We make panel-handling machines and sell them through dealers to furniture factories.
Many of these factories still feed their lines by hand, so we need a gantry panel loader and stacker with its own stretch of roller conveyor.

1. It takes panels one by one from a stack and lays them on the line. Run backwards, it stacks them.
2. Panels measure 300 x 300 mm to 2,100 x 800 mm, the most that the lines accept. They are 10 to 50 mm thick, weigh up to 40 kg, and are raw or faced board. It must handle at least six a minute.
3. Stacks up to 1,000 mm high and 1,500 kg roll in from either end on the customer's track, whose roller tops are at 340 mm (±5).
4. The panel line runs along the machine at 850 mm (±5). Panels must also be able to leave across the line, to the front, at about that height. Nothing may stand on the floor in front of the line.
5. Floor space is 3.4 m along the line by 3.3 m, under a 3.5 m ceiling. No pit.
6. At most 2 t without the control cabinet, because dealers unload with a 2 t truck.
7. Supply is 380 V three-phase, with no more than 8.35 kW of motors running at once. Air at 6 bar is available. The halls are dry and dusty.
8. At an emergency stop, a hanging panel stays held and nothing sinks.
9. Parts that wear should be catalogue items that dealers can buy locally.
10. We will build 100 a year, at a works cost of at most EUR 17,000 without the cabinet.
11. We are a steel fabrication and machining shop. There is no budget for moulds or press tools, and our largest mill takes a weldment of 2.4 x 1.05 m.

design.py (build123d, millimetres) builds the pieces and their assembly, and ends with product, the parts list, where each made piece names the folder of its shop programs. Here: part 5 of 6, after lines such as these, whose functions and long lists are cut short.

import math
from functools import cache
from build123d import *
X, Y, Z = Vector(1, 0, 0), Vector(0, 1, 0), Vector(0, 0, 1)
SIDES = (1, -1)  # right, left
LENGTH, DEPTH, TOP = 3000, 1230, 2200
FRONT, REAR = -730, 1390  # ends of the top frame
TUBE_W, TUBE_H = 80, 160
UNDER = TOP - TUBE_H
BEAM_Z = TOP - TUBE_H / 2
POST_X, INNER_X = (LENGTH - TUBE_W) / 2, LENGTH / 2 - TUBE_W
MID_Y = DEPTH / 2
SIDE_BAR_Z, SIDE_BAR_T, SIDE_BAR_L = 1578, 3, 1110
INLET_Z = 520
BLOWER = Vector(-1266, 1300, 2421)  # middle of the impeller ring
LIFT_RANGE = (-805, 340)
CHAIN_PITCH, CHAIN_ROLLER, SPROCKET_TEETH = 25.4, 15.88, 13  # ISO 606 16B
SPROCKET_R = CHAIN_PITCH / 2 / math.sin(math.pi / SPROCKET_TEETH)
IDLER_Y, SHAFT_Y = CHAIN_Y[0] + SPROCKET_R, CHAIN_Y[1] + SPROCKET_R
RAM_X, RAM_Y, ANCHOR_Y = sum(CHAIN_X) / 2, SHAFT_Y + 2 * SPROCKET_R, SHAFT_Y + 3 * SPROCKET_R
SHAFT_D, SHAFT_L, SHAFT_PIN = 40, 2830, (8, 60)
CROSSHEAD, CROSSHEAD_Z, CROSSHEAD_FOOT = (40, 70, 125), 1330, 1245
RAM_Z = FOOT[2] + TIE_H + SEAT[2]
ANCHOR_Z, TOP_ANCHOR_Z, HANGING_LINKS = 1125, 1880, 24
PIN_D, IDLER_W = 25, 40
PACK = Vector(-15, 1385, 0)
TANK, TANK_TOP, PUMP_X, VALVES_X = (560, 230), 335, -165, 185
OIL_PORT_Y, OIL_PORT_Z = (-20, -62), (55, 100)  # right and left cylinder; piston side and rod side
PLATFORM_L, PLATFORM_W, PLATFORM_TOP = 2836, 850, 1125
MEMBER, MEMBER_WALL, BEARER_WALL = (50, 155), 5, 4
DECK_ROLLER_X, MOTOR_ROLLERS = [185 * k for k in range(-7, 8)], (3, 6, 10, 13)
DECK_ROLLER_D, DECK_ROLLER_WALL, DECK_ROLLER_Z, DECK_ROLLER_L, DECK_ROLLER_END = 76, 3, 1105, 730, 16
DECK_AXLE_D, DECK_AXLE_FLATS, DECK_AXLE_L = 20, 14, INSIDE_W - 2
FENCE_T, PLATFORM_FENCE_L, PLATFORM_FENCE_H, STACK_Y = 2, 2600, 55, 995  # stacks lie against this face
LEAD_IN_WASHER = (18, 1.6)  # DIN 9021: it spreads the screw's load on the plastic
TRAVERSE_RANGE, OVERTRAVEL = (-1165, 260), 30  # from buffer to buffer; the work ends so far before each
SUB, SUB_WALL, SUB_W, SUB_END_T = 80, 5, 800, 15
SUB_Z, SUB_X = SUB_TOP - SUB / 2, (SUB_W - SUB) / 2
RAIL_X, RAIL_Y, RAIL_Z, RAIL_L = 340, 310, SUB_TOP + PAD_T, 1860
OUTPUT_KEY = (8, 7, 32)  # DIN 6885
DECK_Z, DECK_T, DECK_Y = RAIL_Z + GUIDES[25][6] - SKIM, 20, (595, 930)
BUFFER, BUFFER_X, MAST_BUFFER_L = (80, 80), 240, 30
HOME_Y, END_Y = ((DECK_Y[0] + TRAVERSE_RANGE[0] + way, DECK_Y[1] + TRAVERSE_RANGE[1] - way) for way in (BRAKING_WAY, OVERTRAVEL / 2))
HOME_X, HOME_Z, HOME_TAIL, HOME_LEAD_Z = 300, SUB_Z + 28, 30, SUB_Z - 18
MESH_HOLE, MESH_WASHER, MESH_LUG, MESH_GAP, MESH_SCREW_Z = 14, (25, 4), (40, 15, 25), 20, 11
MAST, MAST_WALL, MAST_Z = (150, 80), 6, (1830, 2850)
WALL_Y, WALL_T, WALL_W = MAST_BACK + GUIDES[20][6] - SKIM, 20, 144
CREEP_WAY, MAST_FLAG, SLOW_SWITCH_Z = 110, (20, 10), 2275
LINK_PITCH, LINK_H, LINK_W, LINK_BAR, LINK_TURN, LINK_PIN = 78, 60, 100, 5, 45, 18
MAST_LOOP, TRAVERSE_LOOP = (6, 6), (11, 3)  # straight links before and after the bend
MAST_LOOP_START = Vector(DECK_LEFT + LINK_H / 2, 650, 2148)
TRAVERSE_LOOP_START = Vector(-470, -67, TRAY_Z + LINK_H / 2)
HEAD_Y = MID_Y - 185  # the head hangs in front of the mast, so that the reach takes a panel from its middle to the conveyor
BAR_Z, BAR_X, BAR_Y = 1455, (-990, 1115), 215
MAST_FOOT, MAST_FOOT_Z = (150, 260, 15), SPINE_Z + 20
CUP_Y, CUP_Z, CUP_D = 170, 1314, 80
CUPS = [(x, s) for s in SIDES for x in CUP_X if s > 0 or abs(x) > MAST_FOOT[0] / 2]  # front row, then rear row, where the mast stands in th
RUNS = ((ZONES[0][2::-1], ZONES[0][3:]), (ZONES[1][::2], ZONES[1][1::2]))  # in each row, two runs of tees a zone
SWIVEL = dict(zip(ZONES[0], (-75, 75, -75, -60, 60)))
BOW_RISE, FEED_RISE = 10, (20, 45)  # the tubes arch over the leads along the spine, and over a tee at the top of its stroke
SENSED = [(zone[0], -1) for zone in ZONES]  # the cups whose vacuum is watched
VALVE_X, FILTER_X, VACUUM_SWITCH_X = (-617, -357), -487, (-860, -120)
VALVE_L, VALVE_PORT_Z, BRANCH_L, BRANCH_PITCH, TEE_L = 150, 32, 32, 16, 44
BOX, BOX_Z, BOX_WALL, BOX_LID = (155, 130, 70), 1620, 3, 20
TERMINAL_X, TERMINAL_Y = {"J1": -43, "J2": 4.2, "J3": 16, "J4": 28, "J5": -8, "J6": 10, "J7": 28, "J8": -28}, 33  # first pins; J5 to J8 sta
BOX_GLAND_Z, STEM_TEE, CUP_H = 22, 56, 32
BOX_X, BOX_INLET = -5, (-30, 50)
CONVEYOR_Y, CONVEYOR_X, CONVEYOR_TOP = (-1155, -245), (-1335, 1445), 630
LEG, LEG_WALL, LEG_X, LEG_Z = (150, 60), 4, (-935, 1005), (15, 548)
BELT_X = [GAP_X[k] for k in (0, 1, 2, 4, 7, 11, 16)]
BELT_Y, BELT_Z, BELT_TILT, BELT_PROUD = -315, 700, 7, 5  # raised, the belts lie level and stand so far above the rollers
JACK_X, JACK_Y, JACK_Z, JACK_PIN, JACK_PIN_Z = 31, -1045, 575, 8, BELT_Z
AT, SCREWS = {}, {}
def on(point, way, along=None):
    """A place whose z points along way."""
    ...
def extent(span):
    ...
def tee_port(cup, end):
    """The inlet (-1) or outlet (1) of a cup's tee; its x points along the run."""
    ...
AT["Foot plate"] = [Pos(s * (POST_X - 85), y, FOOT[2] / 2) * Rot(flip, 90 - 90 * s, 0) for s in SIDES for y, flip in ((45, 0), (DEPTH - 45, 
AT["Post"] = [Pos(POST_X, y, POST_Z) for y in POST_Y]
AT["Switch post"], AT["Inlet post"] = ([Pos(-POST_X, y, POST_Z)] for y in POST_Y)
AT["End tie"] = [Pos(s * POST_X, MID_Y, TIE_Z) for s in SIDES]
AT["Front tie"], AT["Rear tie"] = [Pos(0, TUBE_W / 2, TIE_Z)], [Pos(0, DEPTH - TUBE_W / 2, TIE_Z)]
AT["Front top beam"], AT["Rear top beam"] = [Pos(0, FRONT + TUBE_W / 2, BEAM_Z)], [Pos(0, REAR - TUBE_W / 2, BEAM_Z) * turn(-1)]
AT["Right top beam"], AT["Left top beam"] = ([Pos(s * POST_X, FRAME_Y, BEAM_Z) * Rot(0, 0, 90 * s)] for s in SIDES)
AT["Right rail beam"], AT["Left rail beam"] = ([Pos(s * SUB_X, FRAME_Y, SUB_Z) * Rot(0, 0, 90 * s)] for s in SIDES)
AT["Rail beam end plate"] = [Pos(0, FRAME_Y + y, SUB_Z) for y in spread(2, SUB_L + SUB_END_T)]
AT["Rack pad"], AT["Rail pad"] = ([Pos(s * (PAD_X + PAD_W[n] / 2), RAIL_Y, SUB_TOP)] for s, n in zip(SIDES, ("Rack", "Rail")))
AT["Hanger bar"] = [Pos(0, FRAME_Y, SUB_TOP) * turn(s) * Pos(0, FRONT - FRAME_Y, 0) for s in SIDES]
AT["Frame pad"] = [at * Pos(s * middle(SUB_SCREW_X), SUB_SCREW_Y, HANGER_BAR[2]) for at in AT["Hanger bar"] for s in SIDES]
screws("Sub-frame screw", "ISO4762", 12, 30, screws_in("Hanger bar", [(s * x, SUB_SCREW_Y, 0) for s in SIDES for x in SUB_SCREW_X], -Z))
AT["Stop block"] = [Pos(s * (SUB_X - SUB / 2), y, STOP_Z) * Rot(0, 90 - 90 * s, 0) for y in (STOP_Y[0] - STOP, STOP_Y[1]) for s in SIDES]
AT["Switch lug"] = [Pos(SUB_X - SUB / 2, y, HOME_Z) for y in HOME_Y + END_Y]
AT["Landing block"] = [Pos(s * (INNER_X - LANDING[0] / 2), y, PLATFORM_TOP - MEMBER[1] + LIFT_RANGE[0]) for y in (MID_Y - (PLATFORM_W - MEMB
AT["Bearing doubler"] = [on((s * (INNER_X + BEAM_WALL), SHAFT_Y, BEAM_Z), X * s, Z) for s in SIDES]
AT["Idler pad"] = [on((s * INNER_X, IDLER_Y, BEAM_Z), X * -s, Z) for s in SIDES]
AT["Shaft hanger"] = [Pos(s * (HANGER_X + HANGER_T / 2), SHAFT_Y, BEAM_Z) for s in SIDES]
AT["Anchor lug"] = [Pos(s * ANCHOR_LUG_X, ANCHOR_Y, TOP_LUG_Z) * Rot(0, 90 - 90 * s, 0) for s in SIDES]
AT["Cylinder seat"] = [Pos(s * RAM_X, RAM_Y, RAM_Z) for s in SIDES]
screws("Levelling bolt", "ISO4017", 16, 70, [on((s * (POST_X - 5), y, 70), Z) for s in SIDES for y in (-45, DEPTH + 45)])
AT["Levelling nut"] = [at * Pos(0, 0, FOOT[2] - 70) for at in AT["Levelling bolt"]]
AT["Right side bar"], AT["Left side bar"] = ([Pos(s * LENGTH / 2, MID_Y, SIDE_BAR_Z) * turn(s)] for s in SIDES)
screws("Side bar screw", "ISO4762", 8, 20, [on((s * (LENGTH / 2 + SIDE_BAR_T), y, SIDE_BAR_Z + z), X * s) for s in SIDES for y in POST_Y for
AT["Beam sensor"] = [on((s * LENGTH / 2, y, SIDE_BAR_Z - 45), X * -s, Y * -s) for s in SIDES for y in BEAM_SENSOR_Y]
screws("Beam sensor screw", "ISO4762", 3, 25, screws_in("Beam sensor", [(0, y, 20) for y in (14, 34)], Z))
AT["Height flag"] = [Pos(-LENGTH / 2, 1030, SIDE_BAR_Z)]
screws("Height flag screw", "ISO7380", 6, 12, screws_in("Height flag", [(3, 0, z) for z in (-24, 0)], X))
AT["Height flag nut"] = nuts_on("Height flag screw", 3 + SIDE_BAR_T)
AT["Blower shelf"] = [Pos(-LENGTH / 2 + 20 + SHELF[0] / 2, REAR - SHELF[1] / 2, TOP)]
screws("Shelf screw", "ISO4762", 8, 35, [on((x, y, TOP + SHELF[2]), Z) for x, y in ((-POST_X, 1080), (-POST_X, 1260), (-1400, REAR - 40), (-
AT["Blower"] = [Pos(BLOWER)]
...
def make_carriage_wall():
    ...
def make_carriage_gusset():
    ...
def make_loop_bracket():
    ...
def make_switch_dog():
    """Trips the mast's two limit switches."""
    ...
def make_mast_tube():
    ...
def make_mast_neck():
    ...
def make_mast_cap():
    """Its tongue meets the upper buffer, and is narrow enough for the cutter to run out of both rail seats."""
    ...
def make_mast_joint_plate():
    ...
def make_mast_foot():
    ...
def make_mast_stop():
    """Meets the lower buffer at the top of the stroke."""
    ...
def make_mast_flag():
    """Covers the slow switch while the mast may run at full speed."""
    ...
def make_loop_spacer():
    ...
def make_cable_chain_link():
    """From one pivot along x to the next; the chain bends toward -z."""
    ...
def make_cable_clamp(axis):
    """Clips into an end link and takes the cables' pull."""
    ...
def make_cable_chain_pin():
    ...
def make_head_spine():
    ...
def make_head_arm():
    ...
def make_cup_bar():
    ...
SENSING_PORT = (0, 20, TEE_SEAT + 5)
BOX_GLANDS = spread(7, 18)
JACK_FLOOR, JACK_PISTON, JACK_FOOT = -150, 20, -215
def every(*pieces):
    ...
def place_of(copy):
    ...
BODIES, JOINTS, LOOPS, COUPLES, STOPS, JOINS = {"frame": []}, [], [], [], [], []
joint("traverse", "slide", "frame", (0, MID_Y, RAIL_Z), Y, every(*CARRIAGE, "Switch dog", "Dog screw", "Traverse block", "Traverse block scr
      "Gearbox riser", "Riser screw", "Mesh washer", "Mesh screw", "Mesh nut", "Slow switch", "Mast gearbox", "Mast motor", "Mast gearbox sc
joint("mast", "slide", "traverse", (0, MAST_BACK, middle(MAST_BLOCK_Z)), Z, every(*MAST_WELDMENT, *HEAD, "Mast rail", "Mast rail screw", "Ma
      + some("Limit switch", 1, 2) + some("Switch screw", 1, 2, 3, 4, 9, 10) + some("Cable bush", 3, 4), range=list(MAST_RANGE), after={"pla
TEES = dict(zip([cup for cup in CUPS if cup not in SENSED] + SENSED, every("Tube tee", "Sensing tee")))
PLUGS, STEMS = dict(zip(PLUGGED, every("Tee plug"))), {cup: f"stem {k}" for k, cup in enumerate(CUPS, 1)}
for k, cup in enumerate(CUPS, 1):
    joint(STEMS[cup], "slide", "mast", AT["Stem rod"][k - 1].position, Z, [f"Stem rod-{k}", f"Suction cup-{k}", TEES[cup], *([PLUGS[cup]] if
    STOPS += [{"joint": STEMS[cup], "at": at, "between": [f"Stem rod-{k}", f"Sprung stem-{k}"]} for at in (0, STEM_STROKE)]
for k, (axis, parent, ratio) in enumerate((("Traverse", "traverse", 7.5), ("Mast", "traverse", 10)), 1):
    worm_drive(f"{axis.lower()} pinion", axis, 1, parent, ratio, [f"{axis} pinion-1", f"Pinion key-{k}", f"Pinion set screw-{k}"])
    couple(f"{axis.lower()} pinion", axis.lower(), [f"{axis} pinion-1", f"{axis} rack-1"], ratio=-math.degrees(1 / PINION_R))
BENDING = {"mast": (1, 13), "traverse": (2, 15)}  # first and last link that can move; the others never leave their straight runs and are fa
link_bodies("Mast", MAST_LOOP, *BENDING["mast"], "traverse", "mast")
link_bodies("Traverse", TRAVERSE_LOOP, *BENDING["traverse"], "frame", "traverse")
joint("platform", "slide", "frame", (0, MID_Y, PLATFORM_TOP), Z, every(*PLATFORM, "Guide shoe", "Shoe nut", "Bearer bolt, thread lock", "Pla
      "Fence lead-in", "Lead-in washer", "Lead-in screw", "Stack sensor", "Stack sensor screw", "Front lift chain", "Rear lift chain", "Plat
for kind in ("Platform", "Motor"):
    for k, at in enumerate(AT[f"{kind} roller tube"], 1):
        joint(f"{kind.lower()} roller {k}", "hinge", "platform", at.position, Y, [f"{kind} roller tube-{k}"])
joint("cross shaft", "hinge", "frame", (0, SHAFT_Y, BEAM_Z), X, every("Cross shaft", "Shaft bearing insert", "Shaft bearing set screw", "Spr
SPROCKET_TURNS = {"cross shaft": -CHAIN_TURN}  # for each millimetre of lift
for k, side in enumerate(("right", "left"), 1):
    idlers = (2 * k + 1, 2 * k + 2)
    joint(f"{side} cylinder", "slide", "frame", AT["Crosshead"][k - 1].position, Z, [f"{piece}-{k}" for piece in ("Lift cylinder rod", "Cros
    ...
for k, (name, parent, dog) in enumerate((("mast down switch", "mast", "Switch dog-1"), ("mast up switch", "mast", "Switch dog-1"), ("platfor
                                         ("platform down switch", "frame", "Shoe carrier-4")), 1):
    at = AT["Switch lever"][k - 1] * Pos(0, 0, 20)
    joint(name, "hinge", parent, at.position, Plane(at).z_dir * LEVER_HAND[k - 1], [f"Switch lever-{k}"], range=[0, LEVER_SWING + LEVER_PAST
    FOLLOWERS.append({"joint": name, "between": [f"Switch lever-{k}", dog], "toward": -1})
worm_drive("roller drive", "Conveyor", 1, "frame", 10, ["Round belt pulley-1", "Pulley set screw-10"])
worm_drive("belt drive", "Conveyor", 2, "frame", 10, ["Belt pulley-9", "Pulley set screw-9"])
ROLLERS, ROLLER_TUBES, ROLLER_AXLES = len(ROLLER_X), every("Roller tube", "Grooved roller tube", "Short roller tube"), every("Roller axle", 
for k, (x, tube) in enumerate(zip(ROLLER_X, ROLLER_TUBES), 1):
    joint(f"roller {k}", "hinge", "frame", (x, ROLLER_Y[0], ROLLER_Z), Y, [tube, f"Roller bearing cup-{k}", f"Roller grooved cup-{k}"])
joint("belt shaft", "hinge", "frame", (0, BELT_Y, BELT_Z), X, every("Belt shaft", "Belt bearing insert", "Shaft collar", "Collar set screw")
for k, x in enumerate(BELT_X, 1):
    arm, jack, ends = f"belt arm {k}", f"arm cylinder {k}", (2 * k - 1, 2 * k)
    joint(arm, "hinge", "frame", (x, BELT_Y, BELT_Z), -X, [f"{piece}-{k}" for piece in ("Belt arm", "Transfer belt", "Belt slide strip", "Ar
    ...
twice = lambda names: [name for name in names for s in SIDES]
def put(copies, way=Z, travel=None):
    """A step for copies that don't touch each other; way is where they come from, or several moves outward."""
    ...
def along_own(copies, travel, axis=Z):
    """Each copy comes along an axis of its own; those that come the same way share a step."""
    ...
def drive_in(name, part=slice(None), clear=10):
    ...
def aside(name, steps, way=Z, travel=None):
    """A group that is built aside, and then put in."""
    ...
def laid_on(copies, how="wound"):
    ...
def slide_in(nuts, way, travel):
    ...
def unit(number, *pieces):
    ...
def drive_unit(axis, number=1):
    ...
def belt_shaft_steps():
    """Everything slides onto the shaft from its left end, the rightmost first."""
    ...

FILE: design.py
def conveyor_steps():
    steps, nuts = [], every("Beam slot nut", "Stand slot nut")
    jacks = [*put("Cylinder rail"), *(step for k in range(1, len(BELT_X) + 1) for step in put(unit(k, "Air cylinder", "Air cylinder rod"), -Z, 140)), *put("Air cylinder nut", Z, 130),
             *put(["Air valve-1", "Air regulator-1", "Earth lug-2"], Z, 50), *drive_in("Air valve screw"), *drive_in("Air regulator screw", clear=140), *drive_in("Earth screw", slice(1, 2))]
    for k in (1, 2):
        steps += aside(f"leg frame {k}", [*put(f"Leg tie-{k}"), *put(f"Conveyor leg-{k}", -Y, 30), *put(f"Conveyor leg-{k + 2}", Y, 30),
                       *(step for n in (k, k + 2) for step in aside(f"leg foot {n}", [*put(f"Leg foot-{n}"), *put(f"Leg tongue-{n}", Z, 30), *put(f"Leg nut plate-{n}", Y, 30)], -Z, 110) + drive_in("Leg foot bolt", slice(2 * n - 2, 2 * n)))], Z, 100)
    for k, y in enumerate(CONVEYOR_Y, 1):
        mine = [nut for nut in nuts if abs(place_of(nut).position.Y - y) < 30]
        steps += aside(f"conveyor beam {k}", [*put(f"Conveyor beam-{k}"), *slide_in(mine, X, 2900), *put(f"Beam end cap-{k}", X, 20)], Z, 200)
    steps += [*drive_in("Leg bolt", clear=70), *put("Corner bracket", -Y, 30), *drive_in("Corner screw", slice(CORNERS)), *put("Stub beam", Z, 300), *slide_in(every("Stub slot nut", "Corner slot nut"), -Y, 230), *drive_in("Corner screw", slice(CORNERS, None)),
              *put("Panel sensor", Z, 30), *drive_in("Panel sensor screw"),
              *put("Conveyor terminal box", Y, 30), *drive_in("Terminal box screw"), *aside("cylinder rail", jacks, Z, 350), *drive_in("Cylinder rail screw"),
              *put("Motor shelf", -Y, 30), *drive_in("Bracket screw", slice(8)),
              *aside("roller gearmotor", [*put(drive_unit("Conveyor", 1)), *along_own("Round belt pulley", 50, -Z), *drive_in("Pulley set screw", slice(9, 10))], Z, 200),
              *aside("belt gearmotor", [*put(drive_unit("Conveyor", 2)), *put("Belt pulley-9", X, 50), *drive_in("Pulley set screw", slice(8, 9))], Z, 200), *drive_in("Conveyor gearbox screw, thread lock"),
              *aside("belt shaft", belt_shaft_steps(), [X * -12, Z * 300]), *drive_in("Bracket screw", slice(8, None)), *put("Rod pin", [X * -45, Z * 300]), *laid_on(every("Transfer belt", "Belt drive belt")),
              *put("Rail cover", Z, 200), *drive_in("Cover screw"), *put("Roller stand", Z, 300), *put("Roller bracket", Z, 50), *drive_in("Stand screw")]
    for k, (tube, axle) in enumerate(zip(ROLLER_TUBES, ROLLER_AXLES), 1):
        steps += put([tube, axle, *unit(k, "Roller bearing cup", "Roller grooved cup")], Z, 100)
    return [*steps, *laid_on(every("Round belt", "Roller drive belt", "Short roller belt")), *drive_in("Axle screw"), *along_own("Fence bracket", 100, Y), *drive_in("Fence bracket screw"), *drive_in("End stop screw"),
            *put("Fence holder", Z, 30), *drive_in("Fence holder screw"), *put("End stop", X, 50), *put("Left fence", -Y, 50), *put("Right fence", -Y, 50), *drive_in("Fence screw")]


# ================================================================ cables, hoses and chains
# Supply, from the separate cabinet to the inlet socket and to the conveyor's terminal box:
#   380 V three-phase, 32 A, with earth; 24 V DC, 5 A. The six main motors together draw 19.6 A, and 26.5 A with both axes at their peak; the motor rollers run only while the pump is off.
#   The cabinet's stop button drops the drives' contactor, so that the brakes close and the lowering valve shuts; the blower
#   stays on. Each motor has its breaker there and its own earth core, and frame, carriage and conveyor have an earth wire each.
#   The 24 V rail has a 5 A fuse, and the head board a 2 A fuse of its own.
# Air, 6 bar, is plugged in at the conveyor's regulator.
# Mast motor, brake: 1.5 kW inverter with brake output, 3.6 A (7.2 A peak); cable 4G1.5 + 2x1
# Traverse motor, brake: 1.5 kW inverter with brake output, 3.3 A (6.6 A peak); cable 4G1.5 + 2x1
# Both encoders: the PLC's counter inputs, 24 V, 0.1 A each; slow switch: PLC input; one screened cable 14x0.25, split on the carriage
# Blower 2 kW, power pack 2.2 kW: motor starters, 4.5 A and 5 A; cables 4G1.5. Lowering valve: PLC output, 1.2 A; 3x0.75
# Roller and belt motors: 0.75 kW inverters with a ramp of 1 s, both ways, 1.6 A each; cables 4G1. Air valve: two PLC outputs, 0.13 A each. Panel sensors: PLC inputs
# Motor rollers, brakes: one reversing contactor, free only while the platform presses its lower limit switch and the pump is off, 0.2 A each; stack sensor: PLC input; one coiled cable 9G0.75
# Vacuum valves: the head board's two outputs, 24 V, 0.55 A each; both vacuum switches, height sensor and the mast's two limit
#   switches: PLC inputs through the head board; cable 12x0.75. Home switches, both platform limit switches, beam sensors: PLC inputs; cables 4x0.34
# End switches: in series in the traverse inverter's enable circuit; one cable 8x0.25 with the home switches
CABLES = []


def lead(d, *way, finish="black rubber", bend=3.3):
    """A cable round corners, bent to so many diameters. A name says which body holds the points that follow it."""
    points, through = [], []
    for item in way:
        if isinstance(item, str):
            body = item
        else:
            points.append((body, item.position, Plane(item).x_dir) if isinstance(item, Location) else (body, Vector(item), None))
    for k, (body, at, heading) in enumerate(points):
        come, go = at - points[max(k - 1, 0)][1], points[min(k + 1, len(points) - 1)][1] - at
        if heading or not come.length or not go.length or come.get_angle(go) < 1:
            through.append((body, at, heading or come + go))
        else:
            cut = min(bend * d * math.tan(math.radians(come.get_angle(go) / 2)), 0.49 * come.length * (1 + (k == 1)), 0.49 * go.length * (1 + (k == len(points) - 2)))
            through += [(body, at - come.normalized() * cut, come), (body, at + go.normalized() * cut, go)]
    CABLES.append({"d": d, "finish": finish, "through": [[body, [round(v, 2) for v in at], [round(v, 4) for v in heading.normalized()]] for body, at, heading in through]})


def bowed(start, end, rise, hand=0):
    """Places along a tube between two ports, its middle lifted by rise: one arc, or two of one radius, the first to the left (hand 1) or right (-1)."""
    first, last = Plane(start), Plane(end)
    climb = last.origin.Z - first.origin.Z
    a, b = first.origin, last.origin - Z * climb
    if hand:
        way, sides = b - a, (first.y_dir + last.y_dir) * hand
        radius = way.dot(way) / (way.dot(sides) + math.sqrt(way.dot(sides) ** 2 + (4 - sides.dot(sides)) * way.dot(way)))
        arc = Edge.make_tangent_arc(a, first.x_dir, (a + b + (first.y_dir - last.y_dir) * hand * radius) / 2)
        path = Wire([arc, Edge.make_tangent_arc(arc @ 1, arc % 1, b)])
    else:
        path = Edge.make_tangent_arc(a, first.x_dir, b)
    places, count = [], math.ceil(path.length / 30)
    for k in range(1, count):
        phase = math.pi * k / count
        height = climb * math.sin(phase / 2) ** 2 + rise * math.sin(phase) ** 2
        heading = path % (k / count) + Z * math.pi / path.length * (climb / 2 * math.sin(phase) + rise * math.sin(2 * phase))
        places.append(on(path @ (k / count) + Z * height, heading.cross(Z), heading))
    return places


def point_on(copy, *local):
    return (place_of(copy) * Pos(*local)).position


def through_chain(axis, aside):
    """A point in the middle of each link, so far from the chain's centre line."""
    links = every(f"{axis} cable chain link")
    return [item for link in links for item in (next(name for name, members in BODIES.items() if link in members), place_of(link) * Pos(LINK_PITCH / 2, aside, 0))]


def over_wheel(x, centre, angles, body):
    """Points of a lift chain on a sprocket; the angles count from +y toward +z, and the chain runs through them in turn."""
    sense = math.copysign(1, angles[1] - angles[0])
    return [body, *(Pos(x, *centre) * Rot(a, 0, 0) * on((0, SPROCKET_R, 0), X, Z * sense) for a in angles)]


for x, y, side in [(x + s * 15.2, y, side) for (x, y), side in zip(HANGERS, twice(["right", "left"])) for s in SIDES]:  # both rows of plates
    top = over_wheel(x, (IDLER_Y, BEAM_Z), (180, 135, 90), "frame") + over_wheel(x, (SHAFT_Y, BEAM_Z), (90, 45, 0), "frame") if y < MID_Y else over_wheel(x, (SHAFT_Y, BEAM_Z), (180, 135, 90, 45, 0), "frame")
    lead(14, "platform", (x, y, ANCHOR_Z + HANGING_LINKS * CHAIN_PITCH), *top, *over_wheel(x, (RAM_Y, CROSSHEAD_Z), (180, 225, 270, 315, 360), f"{side} cylinder"), "frame", (x, ANCHOR_Y, TOP_ANCHOR_Z - 10), finish="blackened steel")

DUCT_Z, DUCT_Y, BEHIND = TOP + 13, FRONT + TUBE_W / 2, DEPTH + 14


def over_top(aside, rise=0):
    """Through both ducts, with a loop of slack between them."""
    x, z = -POST_X + aside, DUCT_Z + rise
    return [(x, 15, z), (x, -25, z + 105), (x, -120, z), (x, DUCT_Y + aside, z)]


def up_post(aside):
    """From the inlet socket up the rear left post and into the side duct."""
    x = -POST_X + aside
    return ["frame", (x, BEHIND + 8, INLET_Z + 120), (x, BEHIND + 8, INLET_Z + 170), (x, BEHIND, INLET_Z + 270), (x, BEHIND, UNDER - 14), (x, REAR + 22, UNDER - 14), (x, REAR + 22, TOP + 33), (x, 1040, TOP + 33), (x, 950, DUCT_Z), *over_top(aside)]


def to_carriage(aside, lane, rise=0):
    """From the front duct down to the tray and through the traverse's cable chain."""
    x, z = TRAVERSE_LOOP_START.X, TRAVERSE_LOOP_START.Z
    return [(-630 - aside - 2 * rise, DUCT_Y + aside, DUCT_Z + rise), (-630 - aside - 2 * rise, -600 + 2 * rise, DUCT_Z + rise), (x - lane, -380, z), *through_chain("Traverse", -lane * Plane(TRAVERSE_LINKS[0]).y_dir.X)]


LOOP_END = (TRAVERSE_LINKS[-1] * Pos(LINK_PITCH, 0, 0)).position
MAST_LOOP_END = (MAST_LINKS[-1] * Pos(LINK_PITCH, 0, 0)).position
DECK_LANE = -283
TRAVERSE_BOX, MAST_BOX = point_on("Traverse motor-1", -100, 220, 17), point_on("Mast motor-1", -50, 225, 185)


def over_deck(lane):
    """From the chain's end round to the back, above the top frame, and between the two runs of the mast's chain."""
    y, z = LOOP_END.Y - 55 - lane, LOOP_END.Z
    return ["traverse", (LOOP_END.X - lane, y, z), (DECK_LANE + lane, y, z)]


lead(12, *up_post(17), *to_carriage(17, 33), *over_deck(33), (DECK_LANE + 33, 760, LOOP_END.Z), (DECK_LANE + 33, 915, 2170), (TRAVERSE_BOX.X, 915, 2170), (TRAVERSE_BOX.X, 915, TRAVERSE_BOX.Z), TRAVERSE_BOX)
lead(12, *up_post(3), *to_carriage(3, 19), *over_deck(19), (DECK_LANE + 19, 780, LOOP_END.Z), (DECK_LANE + 19, MAST_BOX.Y + 12, 2186), (90, MAST_BOX.Y + 12, 2186), (90, MAST_BOX.Y + 12, MAST_BOX.Z), MAST_BOX + Y * 12)
ENCODER_PLUG, MAST_PLUG = (point_on(encoder, 0, 44, 76) for encoder in every("Encoder"))
lead(7, "traverse", MAST_PLUG, MAST_PLUG - Z * 45, (MAST_PLUG.X + 10, 800, ENCODER_PLUG.Z - 10), (ENCODER_PLUG.X, 800, ENCODER_PLUG.Z), ENCODER_PLUG)
lead(7, *up_post(-8), *to_carriage(-8, 8), *over_deck(8), (DECK_LANE + 8, 740, LOOP_END.Z), (DECK_LANE + 8, 900, 2165), (ENCODER_PLUG.X - 40, 900, 2165), (ENCODER_PLUG.X - 40, 900, ENCODER_PLUG.Z), (ENCODER_PLUG.X, 820, ENCODER_PLUG.Z), ENCODER_PLUG)
SLOW_END = point_on("Slow switch-1", 0, 0, -HOME_TAIL)
lead(5, "traverse", SLOW_END, SLOW_END + Y * 70, (0, 900, 2165), (60, 900, 2165))  # it branches off the encoders' cable
GLANDS = [point_on("Junction box-1", x, -BOX[1] / 2 - 16, BOX_GLAND_Z) for x in BOX_GLANDS]


def in_box(gland, terminal):
    """From a gland to its terminal on the head board; the top row is reached over the board."""
    x, z, start = TERMINAL_X[terminal], BOX_GLAND_Z, (BOX_GLANDS[gland], -BOX[1] / 2 + 8, BOX_GLAND_Z)
    way = [(start[0], -30, 48), (x, 53, 48), (x, 53, z - 3), (x, TERMINAL_Y, z - 3)] if terminal > "J4" else [(x, -44, z - 3), (x, -TERMINAL_Y, z - 3)]
    return [GLANDS[gland], *(point_on("Junction box-1", *at) for at in (start, *way))]


def from_box(gland, terminal):
    """Out of a gland, over the mast's foot and into its own lane along the spine."""
    at, y, z = GLANDS[gland], GLANDS[gland].Y - 28 - 11 * gland, NECK_Z[0] + 7
    return ["mast", *in_box(gland, terminal)[::-1], (at.X, at.Y, z), (at.X - at.Y + y, y, z)]


TO_BOARD = from_box(1, "J1")[:0:-1]
lead(10, *up_post(-18), *to_carriage(-18, -3), *over_deck(-3), (DECK_LANE - 3, 628, LOOP_END.Z), (DECK_LANE - 3, 628, 2110), (MAST_LOOP_START.X, 628, 2110), *through_chain("Mast", -22 * Plane(MAST_LINKS[0]).y_dir.Y),
     "mast", (MAST_LOOP_END.X, 628, 1900), (MAST_LOOP_END.X, 628, 1600), (MAST_LOOP_END.X - 20, TO_BOARD[0][1], 1570), (MAST_LOOP_END.X, *TO_BOARD[0][1:]), *TO_BOARD)
HOME_LEAD_X = SUB_X - SUB / 2 - 10
TO_HOME = [[(HOME_LEAD_X, y - 60, HOME_LEAD_Z), (HOME_X, y, HOME_LEAD_Z), (HOME_X, y, HOME_Z - HOME_TAIL)] for y in HOME_Y + END_Y]
lead(5, *up_post(26), (-700, DUCT_Y + 26, DUCT_Z), (-660, -640, DUCT_Z), (-660, -644, BEAM_Z), (HOME_LEAD_X, -644, BEAM_Z), (HOME_LEAD_X, -644, HOME_LEAD_Z), *TO_HOME[-1])
for branch in TO_HOME[:-1]:
    lead(5, "frame", *branch)  # the splitters are left off
EARTH = "#9db52a plastic"
lead(4, "frame", point_on("Earth lug-1", 22, 0, 3.5), (-INNER_X + 3.5, DEPTH - 8, INLET_Z), (-INNER_X + 22, DEPTH + 10, INLET_Z), (-INNER_X + 22, DEPTH + 32, INLET_Z), (-POST_X + 38, DEPTH + 32, INLET_Z), finish=EARTH)
DECK_EARTH = point_on("Earth lug-3", 22, 0, 3.5)
lead(4, *up_post(31), *to_carriage(31, -11), *over_deck(-11), (DECK_LANE - 11, 705, LOOP_END.Z), DECK_EARTH - Y * 35, DECK_EARTH, finish=EARTH)
# The beam sensors' leads leave sideways and are clipped to the side bars, so that the highest stack passes under them
RIGHT_SENSOR, RIGHT_REAR_SENSOR, LEFT_SENSOR, LEFT_REAR_SENSOR = (point_on(sensor, 12, -7, 10) for sensor in every("Beam sensor"))
BAR_LEAD_X, BAR_LEAD_Z = LENGTH / 2 + 8, RIGHT_SENSOR.Z
RIGHT_SPLIT, LEFT_SPLIT = (BAR_LEAD_X, 405, BAR_LEAD_Z), (-BAR_LEAD_X, 1050, BAR_LEAD_Z)
CLIPS = [point_on(clip, 0, 0, 10) for clip in every("Cable clip")]
lead(9, *up_post(-28), (-600, DUCT_Y - 28, DUCT_Z), CLIPS[0] - X * 60, (POST_X, CLIP_Y, CLIPS[0].Z), CLIPS[3] + Y * 40, (LENGTH / 2 + 10, 135, TOP + 25), CLIPS[4] + Z * 60, CLIPS[5] - Z * 18, (LENGTH / 2 + 36, 125, SIDE_BAR_Z + 50),
     (LENGTH / 2 + 36, 125, BAR_LEAD_Z), CLIPS[10] - Y * 25, CLIPS[11] + Y * 20, RIGHT_SPLIT, RIGHT_SENSOR - Y * 30, RIGHT_SENSOR)


def down_post(x, z):
    """Down the back of the rear left post to the inlet socket."""
    return [(x, BEHIND + 16, z), (x, BEHIND + 16, INLET_Z + 120)]


lead(5, "frame", LEFT_SENSOR, LEFT_SENSOR + Y * 20, (-BAR_LEAD_X, 570, BAR_LEAD_Z), CLIPS[12] - Y * 20, CLIPS[12] + Y * 20, (-BAR_LEAD_X, 980, BAR_LEAD_Z), LEFT_SPLIT, (-BAR_LEAD_X, BEHIND + 16, BAR_LEAD_Z), *down_post(-POST_X - 20, SIDE_BAR_Z - 85))
lead(5, "frame", LEFT_REAR_SENSOR, LEFT_REAR_SENSOR + Y * 20, (-BAR_LEAD_X, 980, BAR_LEAD_Z), LEFT_SPLIT)
lead(5, "frame", RIGHT_REAR_SENSOR, RIGHT_REAR_SENSOR - Y * 20, CLIPS[13] + Y * 20, CLIPS[13] - Y * 20, (RIGHT_SENSOR.X, 580, BAR_LEAD_Z), (BAR_LEAD_X, 530, BAR_LEAD_Z), RIGHT_SPLIT)

# The motor rollers' leads run inside the rear member and leave the platform in one coiled cable, drawn straight
COIL = Vector(-POST_X + 10, MID_Y + HALF_W - MEMBER[0] / 2, DECK_ROLLER_Z)
ROLLER_LEADS = [[point_on(axle, 0, 0, DECK_AXLE_L / 2), (x, COIL.Y, COIL.Z), COIL, COIL + Z * 100] for axle, x in zip(every("Motor roller axle"), (DECK_ROLLER_X[k - 1] for k in MOTOR_ROLLERS))]
lead(8, "platform", *ROLLER_LEADS[-1], "frame", (COIL.X, COIL.Y, 1900), (COIL.X, COIL.Y, 2000), (-LENGTH / 2 - 8, COIL.Y + 30, 2000), (-LENGTH / 2 - 8, BEHIND + 16, 2000), *down_post(-POST_X - 30, 1900))
for branch in ROLLER_LEADS[:-1]:
    lead(8, "platform", *branch)
STACK_END = point_on("Stack sensor-1", -16, 14, 6)
lead(5, "platform", STACK_END, (-PLATFORM_L / 2, STACK_END.Y, STACK_END.Z), (COIL.X, COIL.Y, STACK_END.Z), COIL + Z * 130)
POST_SWITCH = point_on("Limit switch-3", 0, 50, 12)
lead(10, "frame", POST_SWITCH, POST_SWITCH + Z * 50, (-INNER_X + 14, -15, 1625), (-1475, -85, 1605), (-1475, -75, 1535), (-1475, 80, 1535), (-POST_X, 80, 1400), (-POST_X, 80, POST_HOLES[1][1]), (-POST_X, 240, POST_HOLES[1][1]), (-POST_X, 330, 168),
     (-POST_X, 960, 168), (-LENGTH / 2 - 10, 1040, 200), (-LENGTH / 2 - 10, BEHIND + 8, 200), (-POST_X - 20, BEHIND + 8, 300), (-POST_X - 20, BEHIND + 8, INLET_Z - 120), bend=5)
LANDING_SWITCH = point_on("Limit switch-4", 0, 50, 12)
lead(5, "frame", LANDING_SWITCH, LANDING_SWITCH - Z * 45, LANDING_SWITCH + (0, 37, -45), LANDING_SWITCH + (0, 37, 45), (LANDING_SWITCH.X, BEHIND + 8, LANDING_SWITCH.Z + 45),
     (-POST_X + 20, BEHIND + 8, 300), (-POST_X + 20, BEHIND + 8, INLET_Z - 120))  # over the rear tie
lead(11, "frame", BLOWER + (-48, -140, 105), BLOWER + (-130, -140, 105), (-1425, 1110, 2330), (-1410, 960, 2300), (-1410, 960, 1985), (-1408, BEHIND + 16, 1985), *down_post(-INNER_X - 12, 1850), bend=6)

# The power pack's leads and the oil hoses
PACK_BOX, PACK_COIL = PACK + (PUMP_X - 55, -110, TANK_TOP + 110), PACK + (VALVES_X, -15, TANK_TOP + 150)
along_tie = lambda x, z: ["frame", (x, BEHIND + 25, INLET_Z - 120), (x, BEHIND + 25, z), (-1100, BEHIND + 25, z), (-1000, BEHIND, z)]
lead(12, *along_tie(-POST_X + 20, 135), (-420, BEHIND, 135), (-420, PACK_BOX.Y, PACK_BOX.Z), PACK_BOX)
lead(7, *along_tie(-POST_X, 115), (-390, BEHIND, 115), (-390, DEPTH + 10, TANK_TOP + 20), (-40, DEPTH + 10, TANK_TOP + 20), (-20, PACK.Y + 20, TANK_TOP + 60), PACK_COIL + Y * 45, PACK_COIL)
for port, z, y in zip(RAM_PORTS, OIL_PORT_Z, (1205, 1180)):  # the piston sides drain to the tank; the rod sides lift
    for s, port_y in zip(SIDES, OIL_PORT_Y):
        outlet = PACK + (VALVES_X + 65, port_y, TANK_TOP + z)
        end = Vector(s * (RAM_X - 60), RAM_Y, RAM_Z + port)
        riser = [(s * 1130, y, 172), (s * 1190, RAM_Y, end.Z)]
        arch = [outlet + (70 + z, 0, 40), (780 + z, y, 172)] if s > 0 else [outlet + (110 - z / 2, 0, 0), (outlet.X + 110 - z / 2, y - 60, 172), (0, y, 172)]
        lead(18, "frame", outlet, *arch, *riser, end, bend=8 if s > 0 else 4)

# Vacuum: blower, hose through both chains, filter, two valves, and polyurethane tubes 12 x 8 from tee to tee, which may bend to a radius of 35
FILTER, HOSE_Z = point_on("Vacuum filter-1", 0, 26, 95), LOOP_END.Z + 22
HOSE_RISE = 16  # in the ducts the hose lies on the cables, clear of the lids' edges
lead(20, "frame", point_on("Relief valve-1", -70, 0, 46), (-POST_X, 1004, 2240), (-POST_X, 930, DUCT_Z + HOSE_RISE), *over_top(0, HOSE_RISE), *to_carriage(0, -24, HOSE_RISE), "traverse", (LOOP_END.X + 24, 440, HOSE_Z), (-222, 440, HOSE_Z),
     (-222, 670, HOSE_Z), (-222, 670, 2118), (MAST_LOOP_START.X, 670, 2118), *through_chain("Mast", 20 * Plane(MAST_LINKS[0]).y_dir.Y), "mast", (MAST_LOOP_END.X, 670, 1900), (MAST_LOOP_END.X, 670, FILTER.Z), (FILTER.X, 670, FILTER.Z), FILTER, bend=3.1)
VALVE_Z, TEE_Z = MAST_FOOT_Z + VALVE_PORT_Z, BAR_Z + STEM_TEE
for s, x in zip((-1, 1), VALVE_X):
    lead(14, "mast", (FILTER_X + s * 8, HEAD_Y + 8, VALVE_Z), (x - s * VALVE_L / 2, HEAD_Y, VALVE_Z))
for s in SIDES:
    y, z, port = HEAD_Y - s * CUP_Y, TEE_Z, TEE_L / 2
    for runs, way, valve in zip(RUNS, (-1, 1), VALVE_X):
        for n, run in enumerate([x for x in run if (x, s) in CUPS] for run in runs):
            for k, (a, b) in enumerate(zip(run, run[1:])):
                start, end = tee_port((a, s), 1), tee_port((b, s), -1)
                if a in SWIVEL:
                    between = bowed(start, end, BOW_RISE)
                elif s < 0 and a < 0 < b:  # behind the mast
                    between = [(x, y + aside, z + rise) for x, aside, rise in ((a + 66, 0, 0), (a + 130 - 64 * n, 116 - 24 * n, 30), (b - 130 + 64 * n, 116 - 24 * n, 30), (b - 66, 0, 0))]
                else:
                    between = [(a + port + 26, y, z), ((a + b) / 2, y + s * (60 + 25 * ((2 * k + n) % 3)), z + 20 + 45 * n), (b - port - 26, y, z)]
                lead(12, STEMS[a, s], start, "mast", *between, STEMS[b, s], end, bend=6)
            outlet, inlet = on((valve + way * (VALVE_L / 2 + BRANCH_L), HEAD_Y - s * BRANCH_PITCH / 2, VALVE_Z + (n - 0.5) * BRANCH_PITCH), Z, X * way), tee_port((run[0], s), -1)
            lead(12, "mast", outlet, *bowed(outlet, inlet, FEED_RISE[n], -way * s), STEMS[run[0], s], inlet)
for cup, switch in zip(SENSED, every("Vacuum switch")):
    port, end = place_of(TEES[cup]) * Pos(SENSING_PORT), point_on(switch, 0, 20, 20)
    lead(4, STEMS[cup], port.position, (port * Pos(0, 30, 0)).position, "mast", (port.position + end) / 2 + (-20, 10, 50), end + Y * 30, end, finish="black plastic")

# Leads on the head and the mast
for gland, coil in enumerate(every("Vacuum valve coil"), 2):
    out, end = from_box(gland, f"J{gland}"), point_on(coil, -42, 0, 99)
    lead(8, *out, (end.X - 35, *out[-1][1:]), (end.X - 35, out[-1][1], end.Z), (end.X - 30, end.Y, end.Z), end, bend=4)
for gland, terminal, switch in zip((4, 5), ("J4", "J8"), every("Vacuum switch")):
    out, end = from_box(gland, terminal), point_on(switch, 0, 5, 34)
    lead(5, *out, (end.X + 40, *out[-1][1:]), end + Z * 50, end, bend=4)
HEAD_SWITCH, LOW_SWITCH, TOP_SWITCH = (point_on(copy, 0, 50, 12) for copy in ("Height sensor-1", "Limit switch-2", "Limit switch-1"))
FROM_BOARD = from_box(0, "J5")
lead(9, *FROM_BOARD, (-830, *FROM_BOARD[-1][1:]), (-870, HEAD_SWITCH.Y, 1660), HEAD_SWITCH + Z * 110, HEAD_SWITCH, bend=5)
lead(9, "mast", LOW_SWITCH, LOW_SWITCH - Z * 20, (110, 545, 1692), (125, 535, NECK_Z[0] + 7), (GLANDS[6].X, GLANDS[6].Y, NECK_Z[0] + 7), *in_box(6, "J7"), bend=4)
lead(9, "mast", TOP_SWITCH, TOP_SWITCH + Z * 50, (-35, 525, 2810), (-35, 525, 2735), (-35, MID_Y, 2735), (-35, MID_Y, BOX_Z + BOX_INLET[1]), *(point_on("Junction box-1", *at) for at in ((*BOX_INLET, 32), (TERMINAL_X["J6"], 52, 26), (TERMINAL_X["J6"], TERMINAL_Y, 19))))

# The conveyor's leads and air tubes
TERMINALS = AT["Conveyor terminal box"][0].position
for k in (1, 2):
    start, end = Vector(TERMINALS.X - 100 - 20 * k, FRONT_INSIDE + 70, TERMINALS.Z - 20), point_on(f"Conveyor motor-{k}", 38 if k == 1 else -38, 180, 145)
    way = [(end.X, -880, 630), (end.X, end.Y - 170, 630), end - Y * 80] if k == 1 else [(end.X + 110, end.Y - 100, 680), end + X * 60]  # under the belt arms
    lead(11, "frame", start, start + Z * 45, (1090 - 20 * k, -880, 630), *way, end)
lead(6, "frame", (TERMINALS.X - 80, FRONT_INSIDE + 40, TERMINALS.Z - 20), (TERMINALS.X - 80, FRONT_INSIDE + 40, 620), (1110, JACK_Y + 23, 620), (1010, JACK_Y + 23, 610), point_on("Air valve-1", 120, 0, 15), point_on("Air valve-1", 85, 0, 15))
lead(5, "frame", (1060, JACK_Y + 23, 615), (720, JACK_Y + 23, 615), (720, JACK_Y - 10, 595), point_on("Air valve-1", -85, 0, 15))  # it branches off to the second coil
lead(4, "frame", *(point_on("Earth lug-2", *at) for at in ((22, 0, 3.5), (55, 0, 3.5), (80, -10, 28), (110, -20, 28), (110, -20, 10))), finish=EARTH)
lead(8, "frame", point_on("Air regulator-1", -30, 0, 88), point_on("Air valve-1", 0, 0, 88), point_on("Air valve-1", 0, 0, 28), finish="black plastic")
SENSOR_END, REAR_SENSOR_END = (point_on(sensor, -14, 0, 20) for sensor in every("Panel sensor"))
lead(5, "frame", (TERMINALS.X - 150, FRONT_INSIDE + 8, 440), (LEG_X[1] + 120, FRONT_INSIDE + 70, 450), (-1110, FRONT_INSIDE + 70, 450), (-1110, -1200, 450), (-1110, -1200, 612), (SENSOR_END.X, -1280, SENSOR_END.Z), SENSOR_END)
lead(5, "frame", REAR_SENSOR_END, REAR_SENSOR_END + Y * 40, REAR_SENSOR_END + (45, 40, 0), (REAR_SENSOR_END.X + 45, REAR_SENSOR_END.Y + 40, 450), (REAR_SENSOR_END.X + 45, FRONT_INSIDE + 70, 450))
for port, reach, x in ((JACK_FOOT + 14, 21, -20), (-15, 20, 20)):  # below and above the pistons; the push-in tees are left off
    z, start = JACK_Z + port, point_on("Air valve-1", x, 15, 14)
    y, main = JACK_Y + 65 + x / 2, JACK_Z - 60
    drops = [[(jack + JACK_X, y, main), (jack + JACK_X, y, z), (jack + JACK_X, JACK_Y + reach, z)] for jack in BELT_X]
    lead(6, "frame", start, (start.X, y, start.Z), (start.X, y, main), *drops[0], finish="black plastic")
    for drop in drops[1:]:
        lead(6, "frame", *drop, finish="black plastic")


def chain_angles(axis, straights, travel):
    """The pivots of a cable chain whose moving end has gone so far: the bend rolls along, and both runs stay straight."""
    pivots = range(sum(straights) + 3)

    def bends(centre, width):
        return [180 * max(0, min(k + 0.5, centre + width / 2) - max(k - 0.5, centre - width / 2)) / width for k in pivots]

    def far_end(turns):
        headings = [math.radians(sum(turns[:k + 1])) for k in pivots]
        return LINK_PITCH * sum(map(math.cos, headings)), LINK_PITCH * sum(map(math.sin, headings))

    centre, width = straights[0] + 1.5, 4
    drawn = bends(centre, width)
    for attempt in range(40):
        along, across = (now - then for now, then in zip(far_end(bends(centre, width)), far_end(drawn)))
        centre, width = centre + (travel + CHAIN_LIFT[0] - along) / (2 * LINK_PITCH), width + (CHAIN_LIFT[1] - across) / LINK_PITCH
    return {f"{axis} chain link {k}": round(now - then, 3) for k, now, then in zip(pivots, bends(centre, width), drawn) if f"{axis} chain link {k}" in GUIDED}


SHOW, POSE = [], {}
CHAIN_LIFT = (0.8, 3)  # a chain that is pushed along rises a little off its tray and its bracket
GUIDED = [f"{axis} chain link {k}" for axis, (first, last) in BENDING.items() for k in range(first + 1, last)]


def move(seconds, **goal):
    goal = {name.replace("_", " "): value for name, value in goal.items()}
    count = max(math.ceil(abs(value - POSE.get(name, 0)) / LINK_PITCH) if name in BENDING else 1 for name, value in goal.items())
    for k in range(1, count + 1):
        pose = {name: round(POSE.get(name, 0) + (value - POSE.get(name, 0)) * k / count, 2) for name, value in goal.items()}
        for axis, straights in (("mast", MAST_LOOP), ("traverse", TRAVERSE_LOOP)):
            pose.update(chain_angles(axis, straights, pose[axis]) if axis in pose else {})
        pose.update({name: round(turn * pose["platform"], 1) for name, turn in SPROCKET_TURNS.items() if "platform" in pose})
        SHOW.append({"move": pose, "seconds": round(seconds / count, 3), **({"steady": True} if count > 1 else {})})
    POSE.update(goal)


ARMS_UP = {f"belt_arm_{k}": BELT_TILT for k in range(1, len(BELT_X) + 1)}
STACK_IN = {f"motor_roller_{k}": -360 for k in range(1, len(MOTOR_ROLLERS) + 1)}
PICK, LAY = STACK_Y - 400 - HEAD_Y, TRAVERSE_RANGE[0] + OVERTRAVEL
move(0.8, platform=LIFT_RANGE[0], traverse=PICK)
move(0.5, **STACK_IN)
move(1.0, platform=100)
move(0.3, mast=-50)
move(0.4, mast=70)
move(1.4, traverse=LAY)
move(0.8, mast=-440)
move(0.9, mast=70, roller_drive=-360)
move(0.5, **ARMS_UP)
move(1.2, traverse=-400, belt_drive=720)

# ================================================================ assembly
SHAPES = {}


def copies(name, piece):
    SHAPES[name] = piece
    return [at * piece for at in AT[name]]


if __name__ == "__main__":
    assembly = Compound(children=[
        *copies("Foot plate", make_foot_plate()),  # Foot plate
        *copies("Post", make_post()),  # Post
        *copies("Switch post", make_switch_post()),  # Switch post
        *copies("Inlet post", make_inlet_post()),  # Inlet post
        *copies("End tie", make_end_tie()),  # End tie
        *copies("Front tie", make_front_tie()),  # Front tie
        *copies("Rear tie", make_rear_tie()),  # Rear tie
        *copies("Front top beam", make_front_top_beam()),  # Front top beam
        *copies("Rear top beam", make_rear_top_beam()),  # Rear top beam
        *copies("Right top beam", make_right_top_beam()),  # Right top beam
        *copies("Left top beam", make_left_top_beam()),  # Left top beam
        *copies("Right rail beam", make_right_rail_beam()),  # Right rail beam
        *copies("Left rail beam", make_left_rail_beam()),  # Left rail beam
        *copies("Rail beam end plate", make_rail_beam_end_plate()),  # Rail beam end plate
        *copies("Rack pad", make_rack_pad()),  # Rack pad
        *copies("Rail pad", make_rail_pad()),  # Rail pad
        *copies("Hanger bar", make_hanger_bar()),  # Hanger bar
        *copies("Frame pad", make_frame_pad()),  # Frame pad
        *copies("Sub-frame screw", make_screw(*SCREWS["Sub-frame screw"])),  # Sub-frame screw
        *copies("Stop block", make_stop_block()),  # Stop block
        *copies("Landing block", make_landing_block()),  # Landing block
        *copies("Switch lug", make_switch_lug()),  # Switch lug
        *copies("Bearing doubler", make_bearing_doubler()),  # Bearing doubler
        *copies("Idler pad", make_idler_pad()),  # Idler pad
        *copies("Shaft hanger", make_shaft_hanger()),  # Shaft hanger
        *copies("Anchor lug", make_anchor_lug()),  # Anchor lug
        *copies("Cylinder seat", make_cylinder_seat()),  # Cylinder seat
        *copies("Levelling bolt", make_screw(*SCREWS["Levelling bolt"])),  # Levelling bolt
        *copies("Levelling nut", make_nut(16)),  # Levelling nut
        *copies("Right side bar", make_right_side_bar()),  # Right side bar
        *copies("Left side bar", make_left_side_bar()),  # Left side bar
        *copies("Side bar screw", make_screw(*SCREWS["Side bar screw"])),  # Side bar screw
        *copies("Beam sensor", make_beam_sensor()),  # Beam sensor
        *copies("Beam sensor screw", make_screw(*SCREWS["Beam sensor screw"])),  # Beam sensor screw
        *copies("Height flag", make_height_flag()),  # Height flag
        *copies("Height flag screw", make_screw(*SCREWS["Height flag screw"])),  # Height flag screw
        *copies("Height flag nut", make_nut(6)),  # Height flag nut
        *copies("Blower shelf", make_blower_shelf()),  # Blower shelf
        *copies("Shelf screw", make_screw(*SCREWS["Shelf screw"])),  # Shelf screw
        *copies("Blower", make_blower()),  # Blower
        *copies("Blower screw", make_screw(*SCREWS["Blower screw"])),  # Blower screw
        *copies("Relief valve", make_relief_valve()),  # Relief valve
        *copies("Side duct", make_side_duct()),  # Side duct
        *copies("Side duct lid", make_side_duct_lid()),  # Side duct lid
        *copies("Corner duct", make_corner_duct()),  # Corner duct
        *copies("Corner duct lid", make_corner_duct_lid()),  # Corner duct lid

        *copies("Front duct", make_front_duct()),  # Front duct
        *copies("Front duct lid", make_front_duct_lid()),  # Front duct lid
        *copies("Duct screw", make_screw(*SCREWS["Duct screw"])),  # Duct screw
        *copies("Duct lid screw", make_screw(*SCREWS["Duct lid screw"])),  # Duct lid screw
        *copies("Cable clip", make_cable_clip()),  # Cable clip
        *copies("Cable saddle", make_cable_saddle()),  # Cable saddle
        *copies("Cable bush", make_cable_bush()),  # Cable bush
        *copies("Inlet socket", make_inlet_socket()),  # Inlet socket
        *copies("Inlet screw", make_screw(*SCREWS["Inlet screw"])),  # Inlet screw
        *copies("Cross shaft", make_cross_shaft()),  # Cross shaft
        *copies("Shaft bearing housing", make_shaft_bearing_housing()),  # Shaft bearing housing
        *copies("Shaft bearing insert", make_shaft_bearing_insert()),  # Shaft bearing insert
        *copies("Shaft bearing bolt", make_screw(*SCREWS["Shaft bearing bolt"])),  # Shaft bearing bolt
        *copies("Shaft bearing set screw", make_screw(*SCREWS["Shaft bearing set screw"])),  # Shaft bearing set screw
        *copies("Sprocket", make_sprocket()),  # Sprocket
        *copies("Sprocket pin", make_spring_pin(*SHAFT_PIN)),  # Sprocket pin
        *copies("Idler stud", make_idler_stud()),  # Idler stud
        *copies("Idler stud screw", make_screw(*SCREWS["Idler stud screw"])),  # Idler stud screw
        *copies("Lift cylinder", make_lift_cylinder()),  # Lift cylinder
        *copies("Lift cylinder rod", make_lift_cylinder_rod()),  # Lift cylinder rod
        *copies("Cylinder bolt", make_screw(*SCREWS["Cylinder bolt"])),  # Cylinder bolt
        *copies("Crosshead", make_crosshead()),  # Crosshead
        *copies("Crosshead guard", make_crosshead_guard()),  # Crosshead guard
        *copies("Crosshead pin", make_crosshead_pin()),  # Crosshead pin
        *copies("Idler sprocket", make_idler_sprocket()),  # Idler sprocket
        *copies("Idler bearing", make_idler_bearing()),  # Idler bearing
        *copies("Circlip", make_circlip(PIN_D)),  # Circlip
        *copies("Front lift chain", make_lift_chain()),  # Front lift chain
        *copies("Rear lift chain", make_lift_chain()),  # Rear lift chain
        *copies("Platform anchor", make_chain_anchor(125)),  # Platform anchor
        *copies("Top anchor", make_chain_anchor(240)),  # Top anchor
        *copies("Platform anchor nut", make_nut(16)),  # Platform anchor nut
        *copies("Top anchor nut", make_nut(16)),  # Top anchor nut
        *copies("Power pack tank", make_power_pack_tank()),  # Power pack tank
        *copies("Power pack motor", make_power_pack_motor()),  # Power pack motor
        *copies("Power pack valves", make_power_pack_valves()),  # Power pack valves
        *copies("Pump motor screw", make_screw(*SCREWS["Pump motor screw"])),  # Pump motor screw
        *copies("Valve block screw", make_screw(*SCREWS["Valve block screw"])),  # Valve block screw
        *copies("Power pack bolt", make_screw(*SCREWS["Power pack bolt"])),  # Power pack bolt
        *copies("Platform front member", make_platform_front_member()),  # Platform front member
        *copies("Platform rear member", make_platform_rear_member()),  # Platform rear member
        *copies("Bearer", make_bearer()),  # Bearer
        *copies("Bearer end", make_bearer_end()),  # Bearer end
        *copies("Chain lug", make_chain_lug()),  # Chain lug
        *copies("Shoe carrier", make_shoe_carrier()),  # Shoe carrier
        *copies("Roller strip", make_roller_strip()),  # Roller strip
        *copies("Guide shoe", make_guide_shoe()),  # Guide shoe
        *copies("Shoe nut", make_nut(10)),  # Shoe nut
        *copies("Bearer bolt, thread lock", make_screw(*SCREWS["Bearer bolt, thread lock"])),  # Bearer bolt, thread lock
        *copies("Platform roller tube", make_platform_roller_tube()),  # Platform roller tube
        *copies("Platform roller axle", make_platform_roller_axle()),  # Platform roller axle
        *copies("Motor roller tube", make_platform_roller_tube()),  # Motor roller tube
        *copies("Motor roller axle", make_platform_roller_axle(True)),  # Motor roller axle
        *copies("Platform fence", make_platform_fence()),  # Platform fence
        *copies("Platform fence screw, thread lock", make_screw(*SCREWS["Platform fence screw, thread lock"])),  # Platform fence screw, thread lock
        *copies("Fence lead-in", make_fence_lead_in()),  # Fence lead-in
        *copies("Lead-in washer", make_washer(6.4, *LEAD_IN_WASHER)),  # Lead-in washer
        *copies("Lead-in screw", make_screw(*SCREWS["Lead-in screw"])),  # Lead-in screw
        *copies("Stack sensor", make_stack_sensor()),  # Stack sensor
        *copies("Stack sensor screw", make_screw(*SCREWS["Stack sensor screw"])),  # Stack sensor screw
        *copies("Traverse rail", make_rail("Traverse", 25, RAIL_L)),  # Traverse rail
        *copies("Traverse rail screw", make_screw(*SCREWS["Traverse rail screw"])),  # Traverse rail screw
        *copies("Traverse block", make_block("Traverse", 25)),  # Traverse block
        *copies("Traverse block screw", make_screw(*SCREWS["Traverse block screw"])),  # Traverse block screw
        *copies("Traverse rack", make_rack("Traverse")),  # Traverse rack
        *copies("Mast rack", make_rack("Mast")),  # Mast rack
        *copies("Traverse rack screw", make_screw(*SCREWS["Traverse rack screw"])),  # Traverse rack screw
        *copies("Mast rack screw", make_screw(*SCREWS["Mast rack screw"])),  # Mast rack screw
        *copies("Traverse buffer", make_buffer(*BUFFER, 12, 25)),  # Traverse buffer
        *copies("Home switch", make_proximity_switch(DECK_Z - HOME_Z)),  # Home switch
        *copies("End switch", make_proximity_switch(DECK_Z - HOME_Z)),  # End switch
        *copies("Slow switch", make_proximity_switch(WALL_Y - MID_Y - MAST[1] / 2 - MAST_FLAG[1])),  # Slow switch
        *copies("Chain tray", make_chain_tray()),  # Chain tray
        *copies("Tray screw", make_screw(*SCREWS["Tray screw"])),  # Tray screw
        *copies("Side bar rivet nut", make_rivet_nut(8)),  # Side bar rivet nut
        *copies("Shelf rivet nut", make_rivet_nut(8)),  # Shelf rivet nut
        *copies("Frame rivet nut", make_rivet_nut(6)),  # Frame rivet nut
        *copies("Fence rivet nut", make_rivet_nut(6)),  # Fence rivet nut
        *copies("Carriage deck", make_carriage_deck()),  # Carriage deck
        *copies("Right apron", make_right_apron()),  # Right apron
        *copies("Left apron", make_left_apron()),  # Left apron
        *copies("Pedestal cheek", make_pedestal_cheek()),  # Pedestal cheek
        *copies("Pedestal top", make_pedestal_top()),  # Pedestal top
        *copies("Gearbox riser", make_gearbox_riser()),  # Gearbox riser
        *copies("Riser screw", make_screw(*SCREWS["Riser screw"])),  # Riser screw
        *copies("Draw lug", make_draw_lug()),  # Draw lug
        *copies("Jack lug", make_jack_lug()),  # Jack lug
        *copies("Mesh washer", make_washer(10.5, *MESH_WASHER)),  # Mesh washer
        *copies("Mesh screw", make_screw(*SCREWS["Mesh screw"])),  # Mesh screw
        *copies("Mesh nut", make_nut(10)),  # Mesh nut
        *copies("Carriage wall", make_carriage_wall()),  # Carriage wall
        *copies("Carriage gusset", make_carriage_gusset()),  # Carriage gusset
        *copies("Loop bracket", make_loop_bracket()),  # Loop bracket
        *copies("Switch dog", make_switch_dog()),  # Switch dog
        *copies("Dog screw", make_screw(*SCREWS["Dog screw"])),  # Dog screw
        *copies("Traverse gearbox", make_gearbox("Traverse")),  # Traverse gearbox
        *copies("Mast gearbox", make_gearbox("Mast")),  # Mast gearbox
        *copies("Conveyor gearbox", make_gearbox("Conveyor")),  # Conveyor gearbox
        *copies("Traverse motor", make_motor("Traverse")),  # Traverse motor
        *copies("Mast motor", make_motor("Mast")),  # Mast motor
        *copies("Conveyor motor", make_motor("Conveyor")),  # Conveyor motor
        *copies("Traverse rotor", make_rotor("Traverse")),  # Traverse rotor
        *copies("Mast rotor", make_rotor("Mast")),  # Mast rotor
        *copies("Conveyor rotor", make_rotor("Conveyor")),  # Conveyor rotor
        *copies("Traverse worm wheel", make_worm_wheel("Traverse")),  # Traverse worm wheel
        *copies("Mast worm wheel", make_worm_wheel("Mast")),  # Mast worm wheel
        *copies("Conveyor worm wheel", make_worm_wheel("Conveyor")),  # Conveyor worm wheel
        *copies("Traverse gearbox screw, thread lock", make_screw(*SCREWS["Traverse gearbox screw, thread lock"])),  # Traverse gearbox screw, thread lock
        *copies("Mast gearbox screw, thread lock", make_screw(*SCREWS["Mast gearbox screw, thread lock"])),  # Mast gearbox screw, thread lock
        *copies("Encoder", make_encoder()),  # Encoder
        *copies("Worm cover", make_worm_cover()),  # Worm cover
        *copies("Worm end plate", make_worm_end_plate()),  # Worm end plate
        *copies("Encoder screw", make_screw(*SCREWS["Encoder screw"])),  # Encoder screw
        *copies("Traverse pinion", make_traverse_pinion()),  # Traverse pinion
        *copies("Mast pinion", make_mast_pinion()),  # Mast pinion
        *copies("Pinion key", make_key(*OUTPUT_KEY)),  # Pinion key
        *copies("Pinion set screw", make_screw(*SCREWS["Pinion set screw"])),  # Pinion set screw
        *copies("Mast tube", make_mast_tube()),  # Mast tube
        *copies("Mast neck", make_mast_neck()),  # Mast neck
        *copies("Mast cap", make_mast_cap()),  # Mast cap
        *copies("Mast joint plate", make_mast_joint_plate()),  # Mast joint plate
        *copies("Mast foot", make_mast_foot()),  # Mast foot
        *copies("Mast stop", make_mast_stop()),  # Mast stop
        *copies("Mast flag", make_mast_flag()),  # Mast flag
        *copies("Mast rail", make_rail("Mast", 20, extent(MAST_Z))),  # Mast rail
        *copies("Mast rail screw", make_screw(*SCREWS["Mast rail screw"])),  # Mast rail screw
        *copies("Mast block", make_block("Mast", 20)),  # Mast block
        *copies("Mast block screw", make_screw(*SCREWS["Mast block screw"])),  # Mast block screw
        *copies("Mast buffer", make_buffer(40, MAST_BUFFER_L, 8, 12)),  # Mast buffer
        *copies("Limit switch", make_limit_switch()),  # Limit switch
        *copies("Switch lever", make_switch_lever()),  # Switch lever
        *copies("Height sensor", make_height_sensor()),  # Height sensor
        *copies("Switch screw", make_screw(*SCREWS["Switch screw"])),  # Switch screw
        *copies("Mast cable chain link", make_cable_chain_link()),  # Mast cable chain link
        *copies("Mast cable chain pin", make_cable_chain_pin()),  # Mast cable chain pin
        *copies("Mast cable chain screw", make_screw(*SCREWS["Mast cable chain screw"])),  # Mast cable chain screw
        *copies("Mast cable clamp", make_cable_clamp("Mast")),  # Mast cable clamp
        *copies("Traverse cable chain link", make_cable_chain_link()),  # Traverse cable chain link
        *copies("Traverse cable chain pin", make_cable_chain_pin()),  # Traverse cable chain pin
        *copies("Traverse cable chain screw", make_screw(*SCREWS["Traverse cable chain screw"])),  # Traverse cable chain screw
        *copies("Traverse cable clamp", make_cable_clamp("Traverse")),  # Traverse cable clamp
        *copies("Tray nut", make_nut(6)),  # Tray nut
        *copies("Loop spacer", make_loop_spacer()),  # Loop spacer
        *copies("Head spine", make_head_spine()),  # Head spine
        *copies("Head arm", make_head_arm()),  # Head arm
        *copies("Cup bar", make_cup_bar()),  # Cup bar
        *copies("Bar end cap", make_end_cap((1, 1), 30)),  # Bar end cap
        *copies("Spine screw", make_screw(*SCREWS["Spine screw"])),  # Spine screw
        *copies("Arm screw", make_screw(*SCREWS["Arm screw"])),  # Arm screw
        *copies("Bar screw", make_screw(*SCREWS["Bar screw"])),  # Bar screw
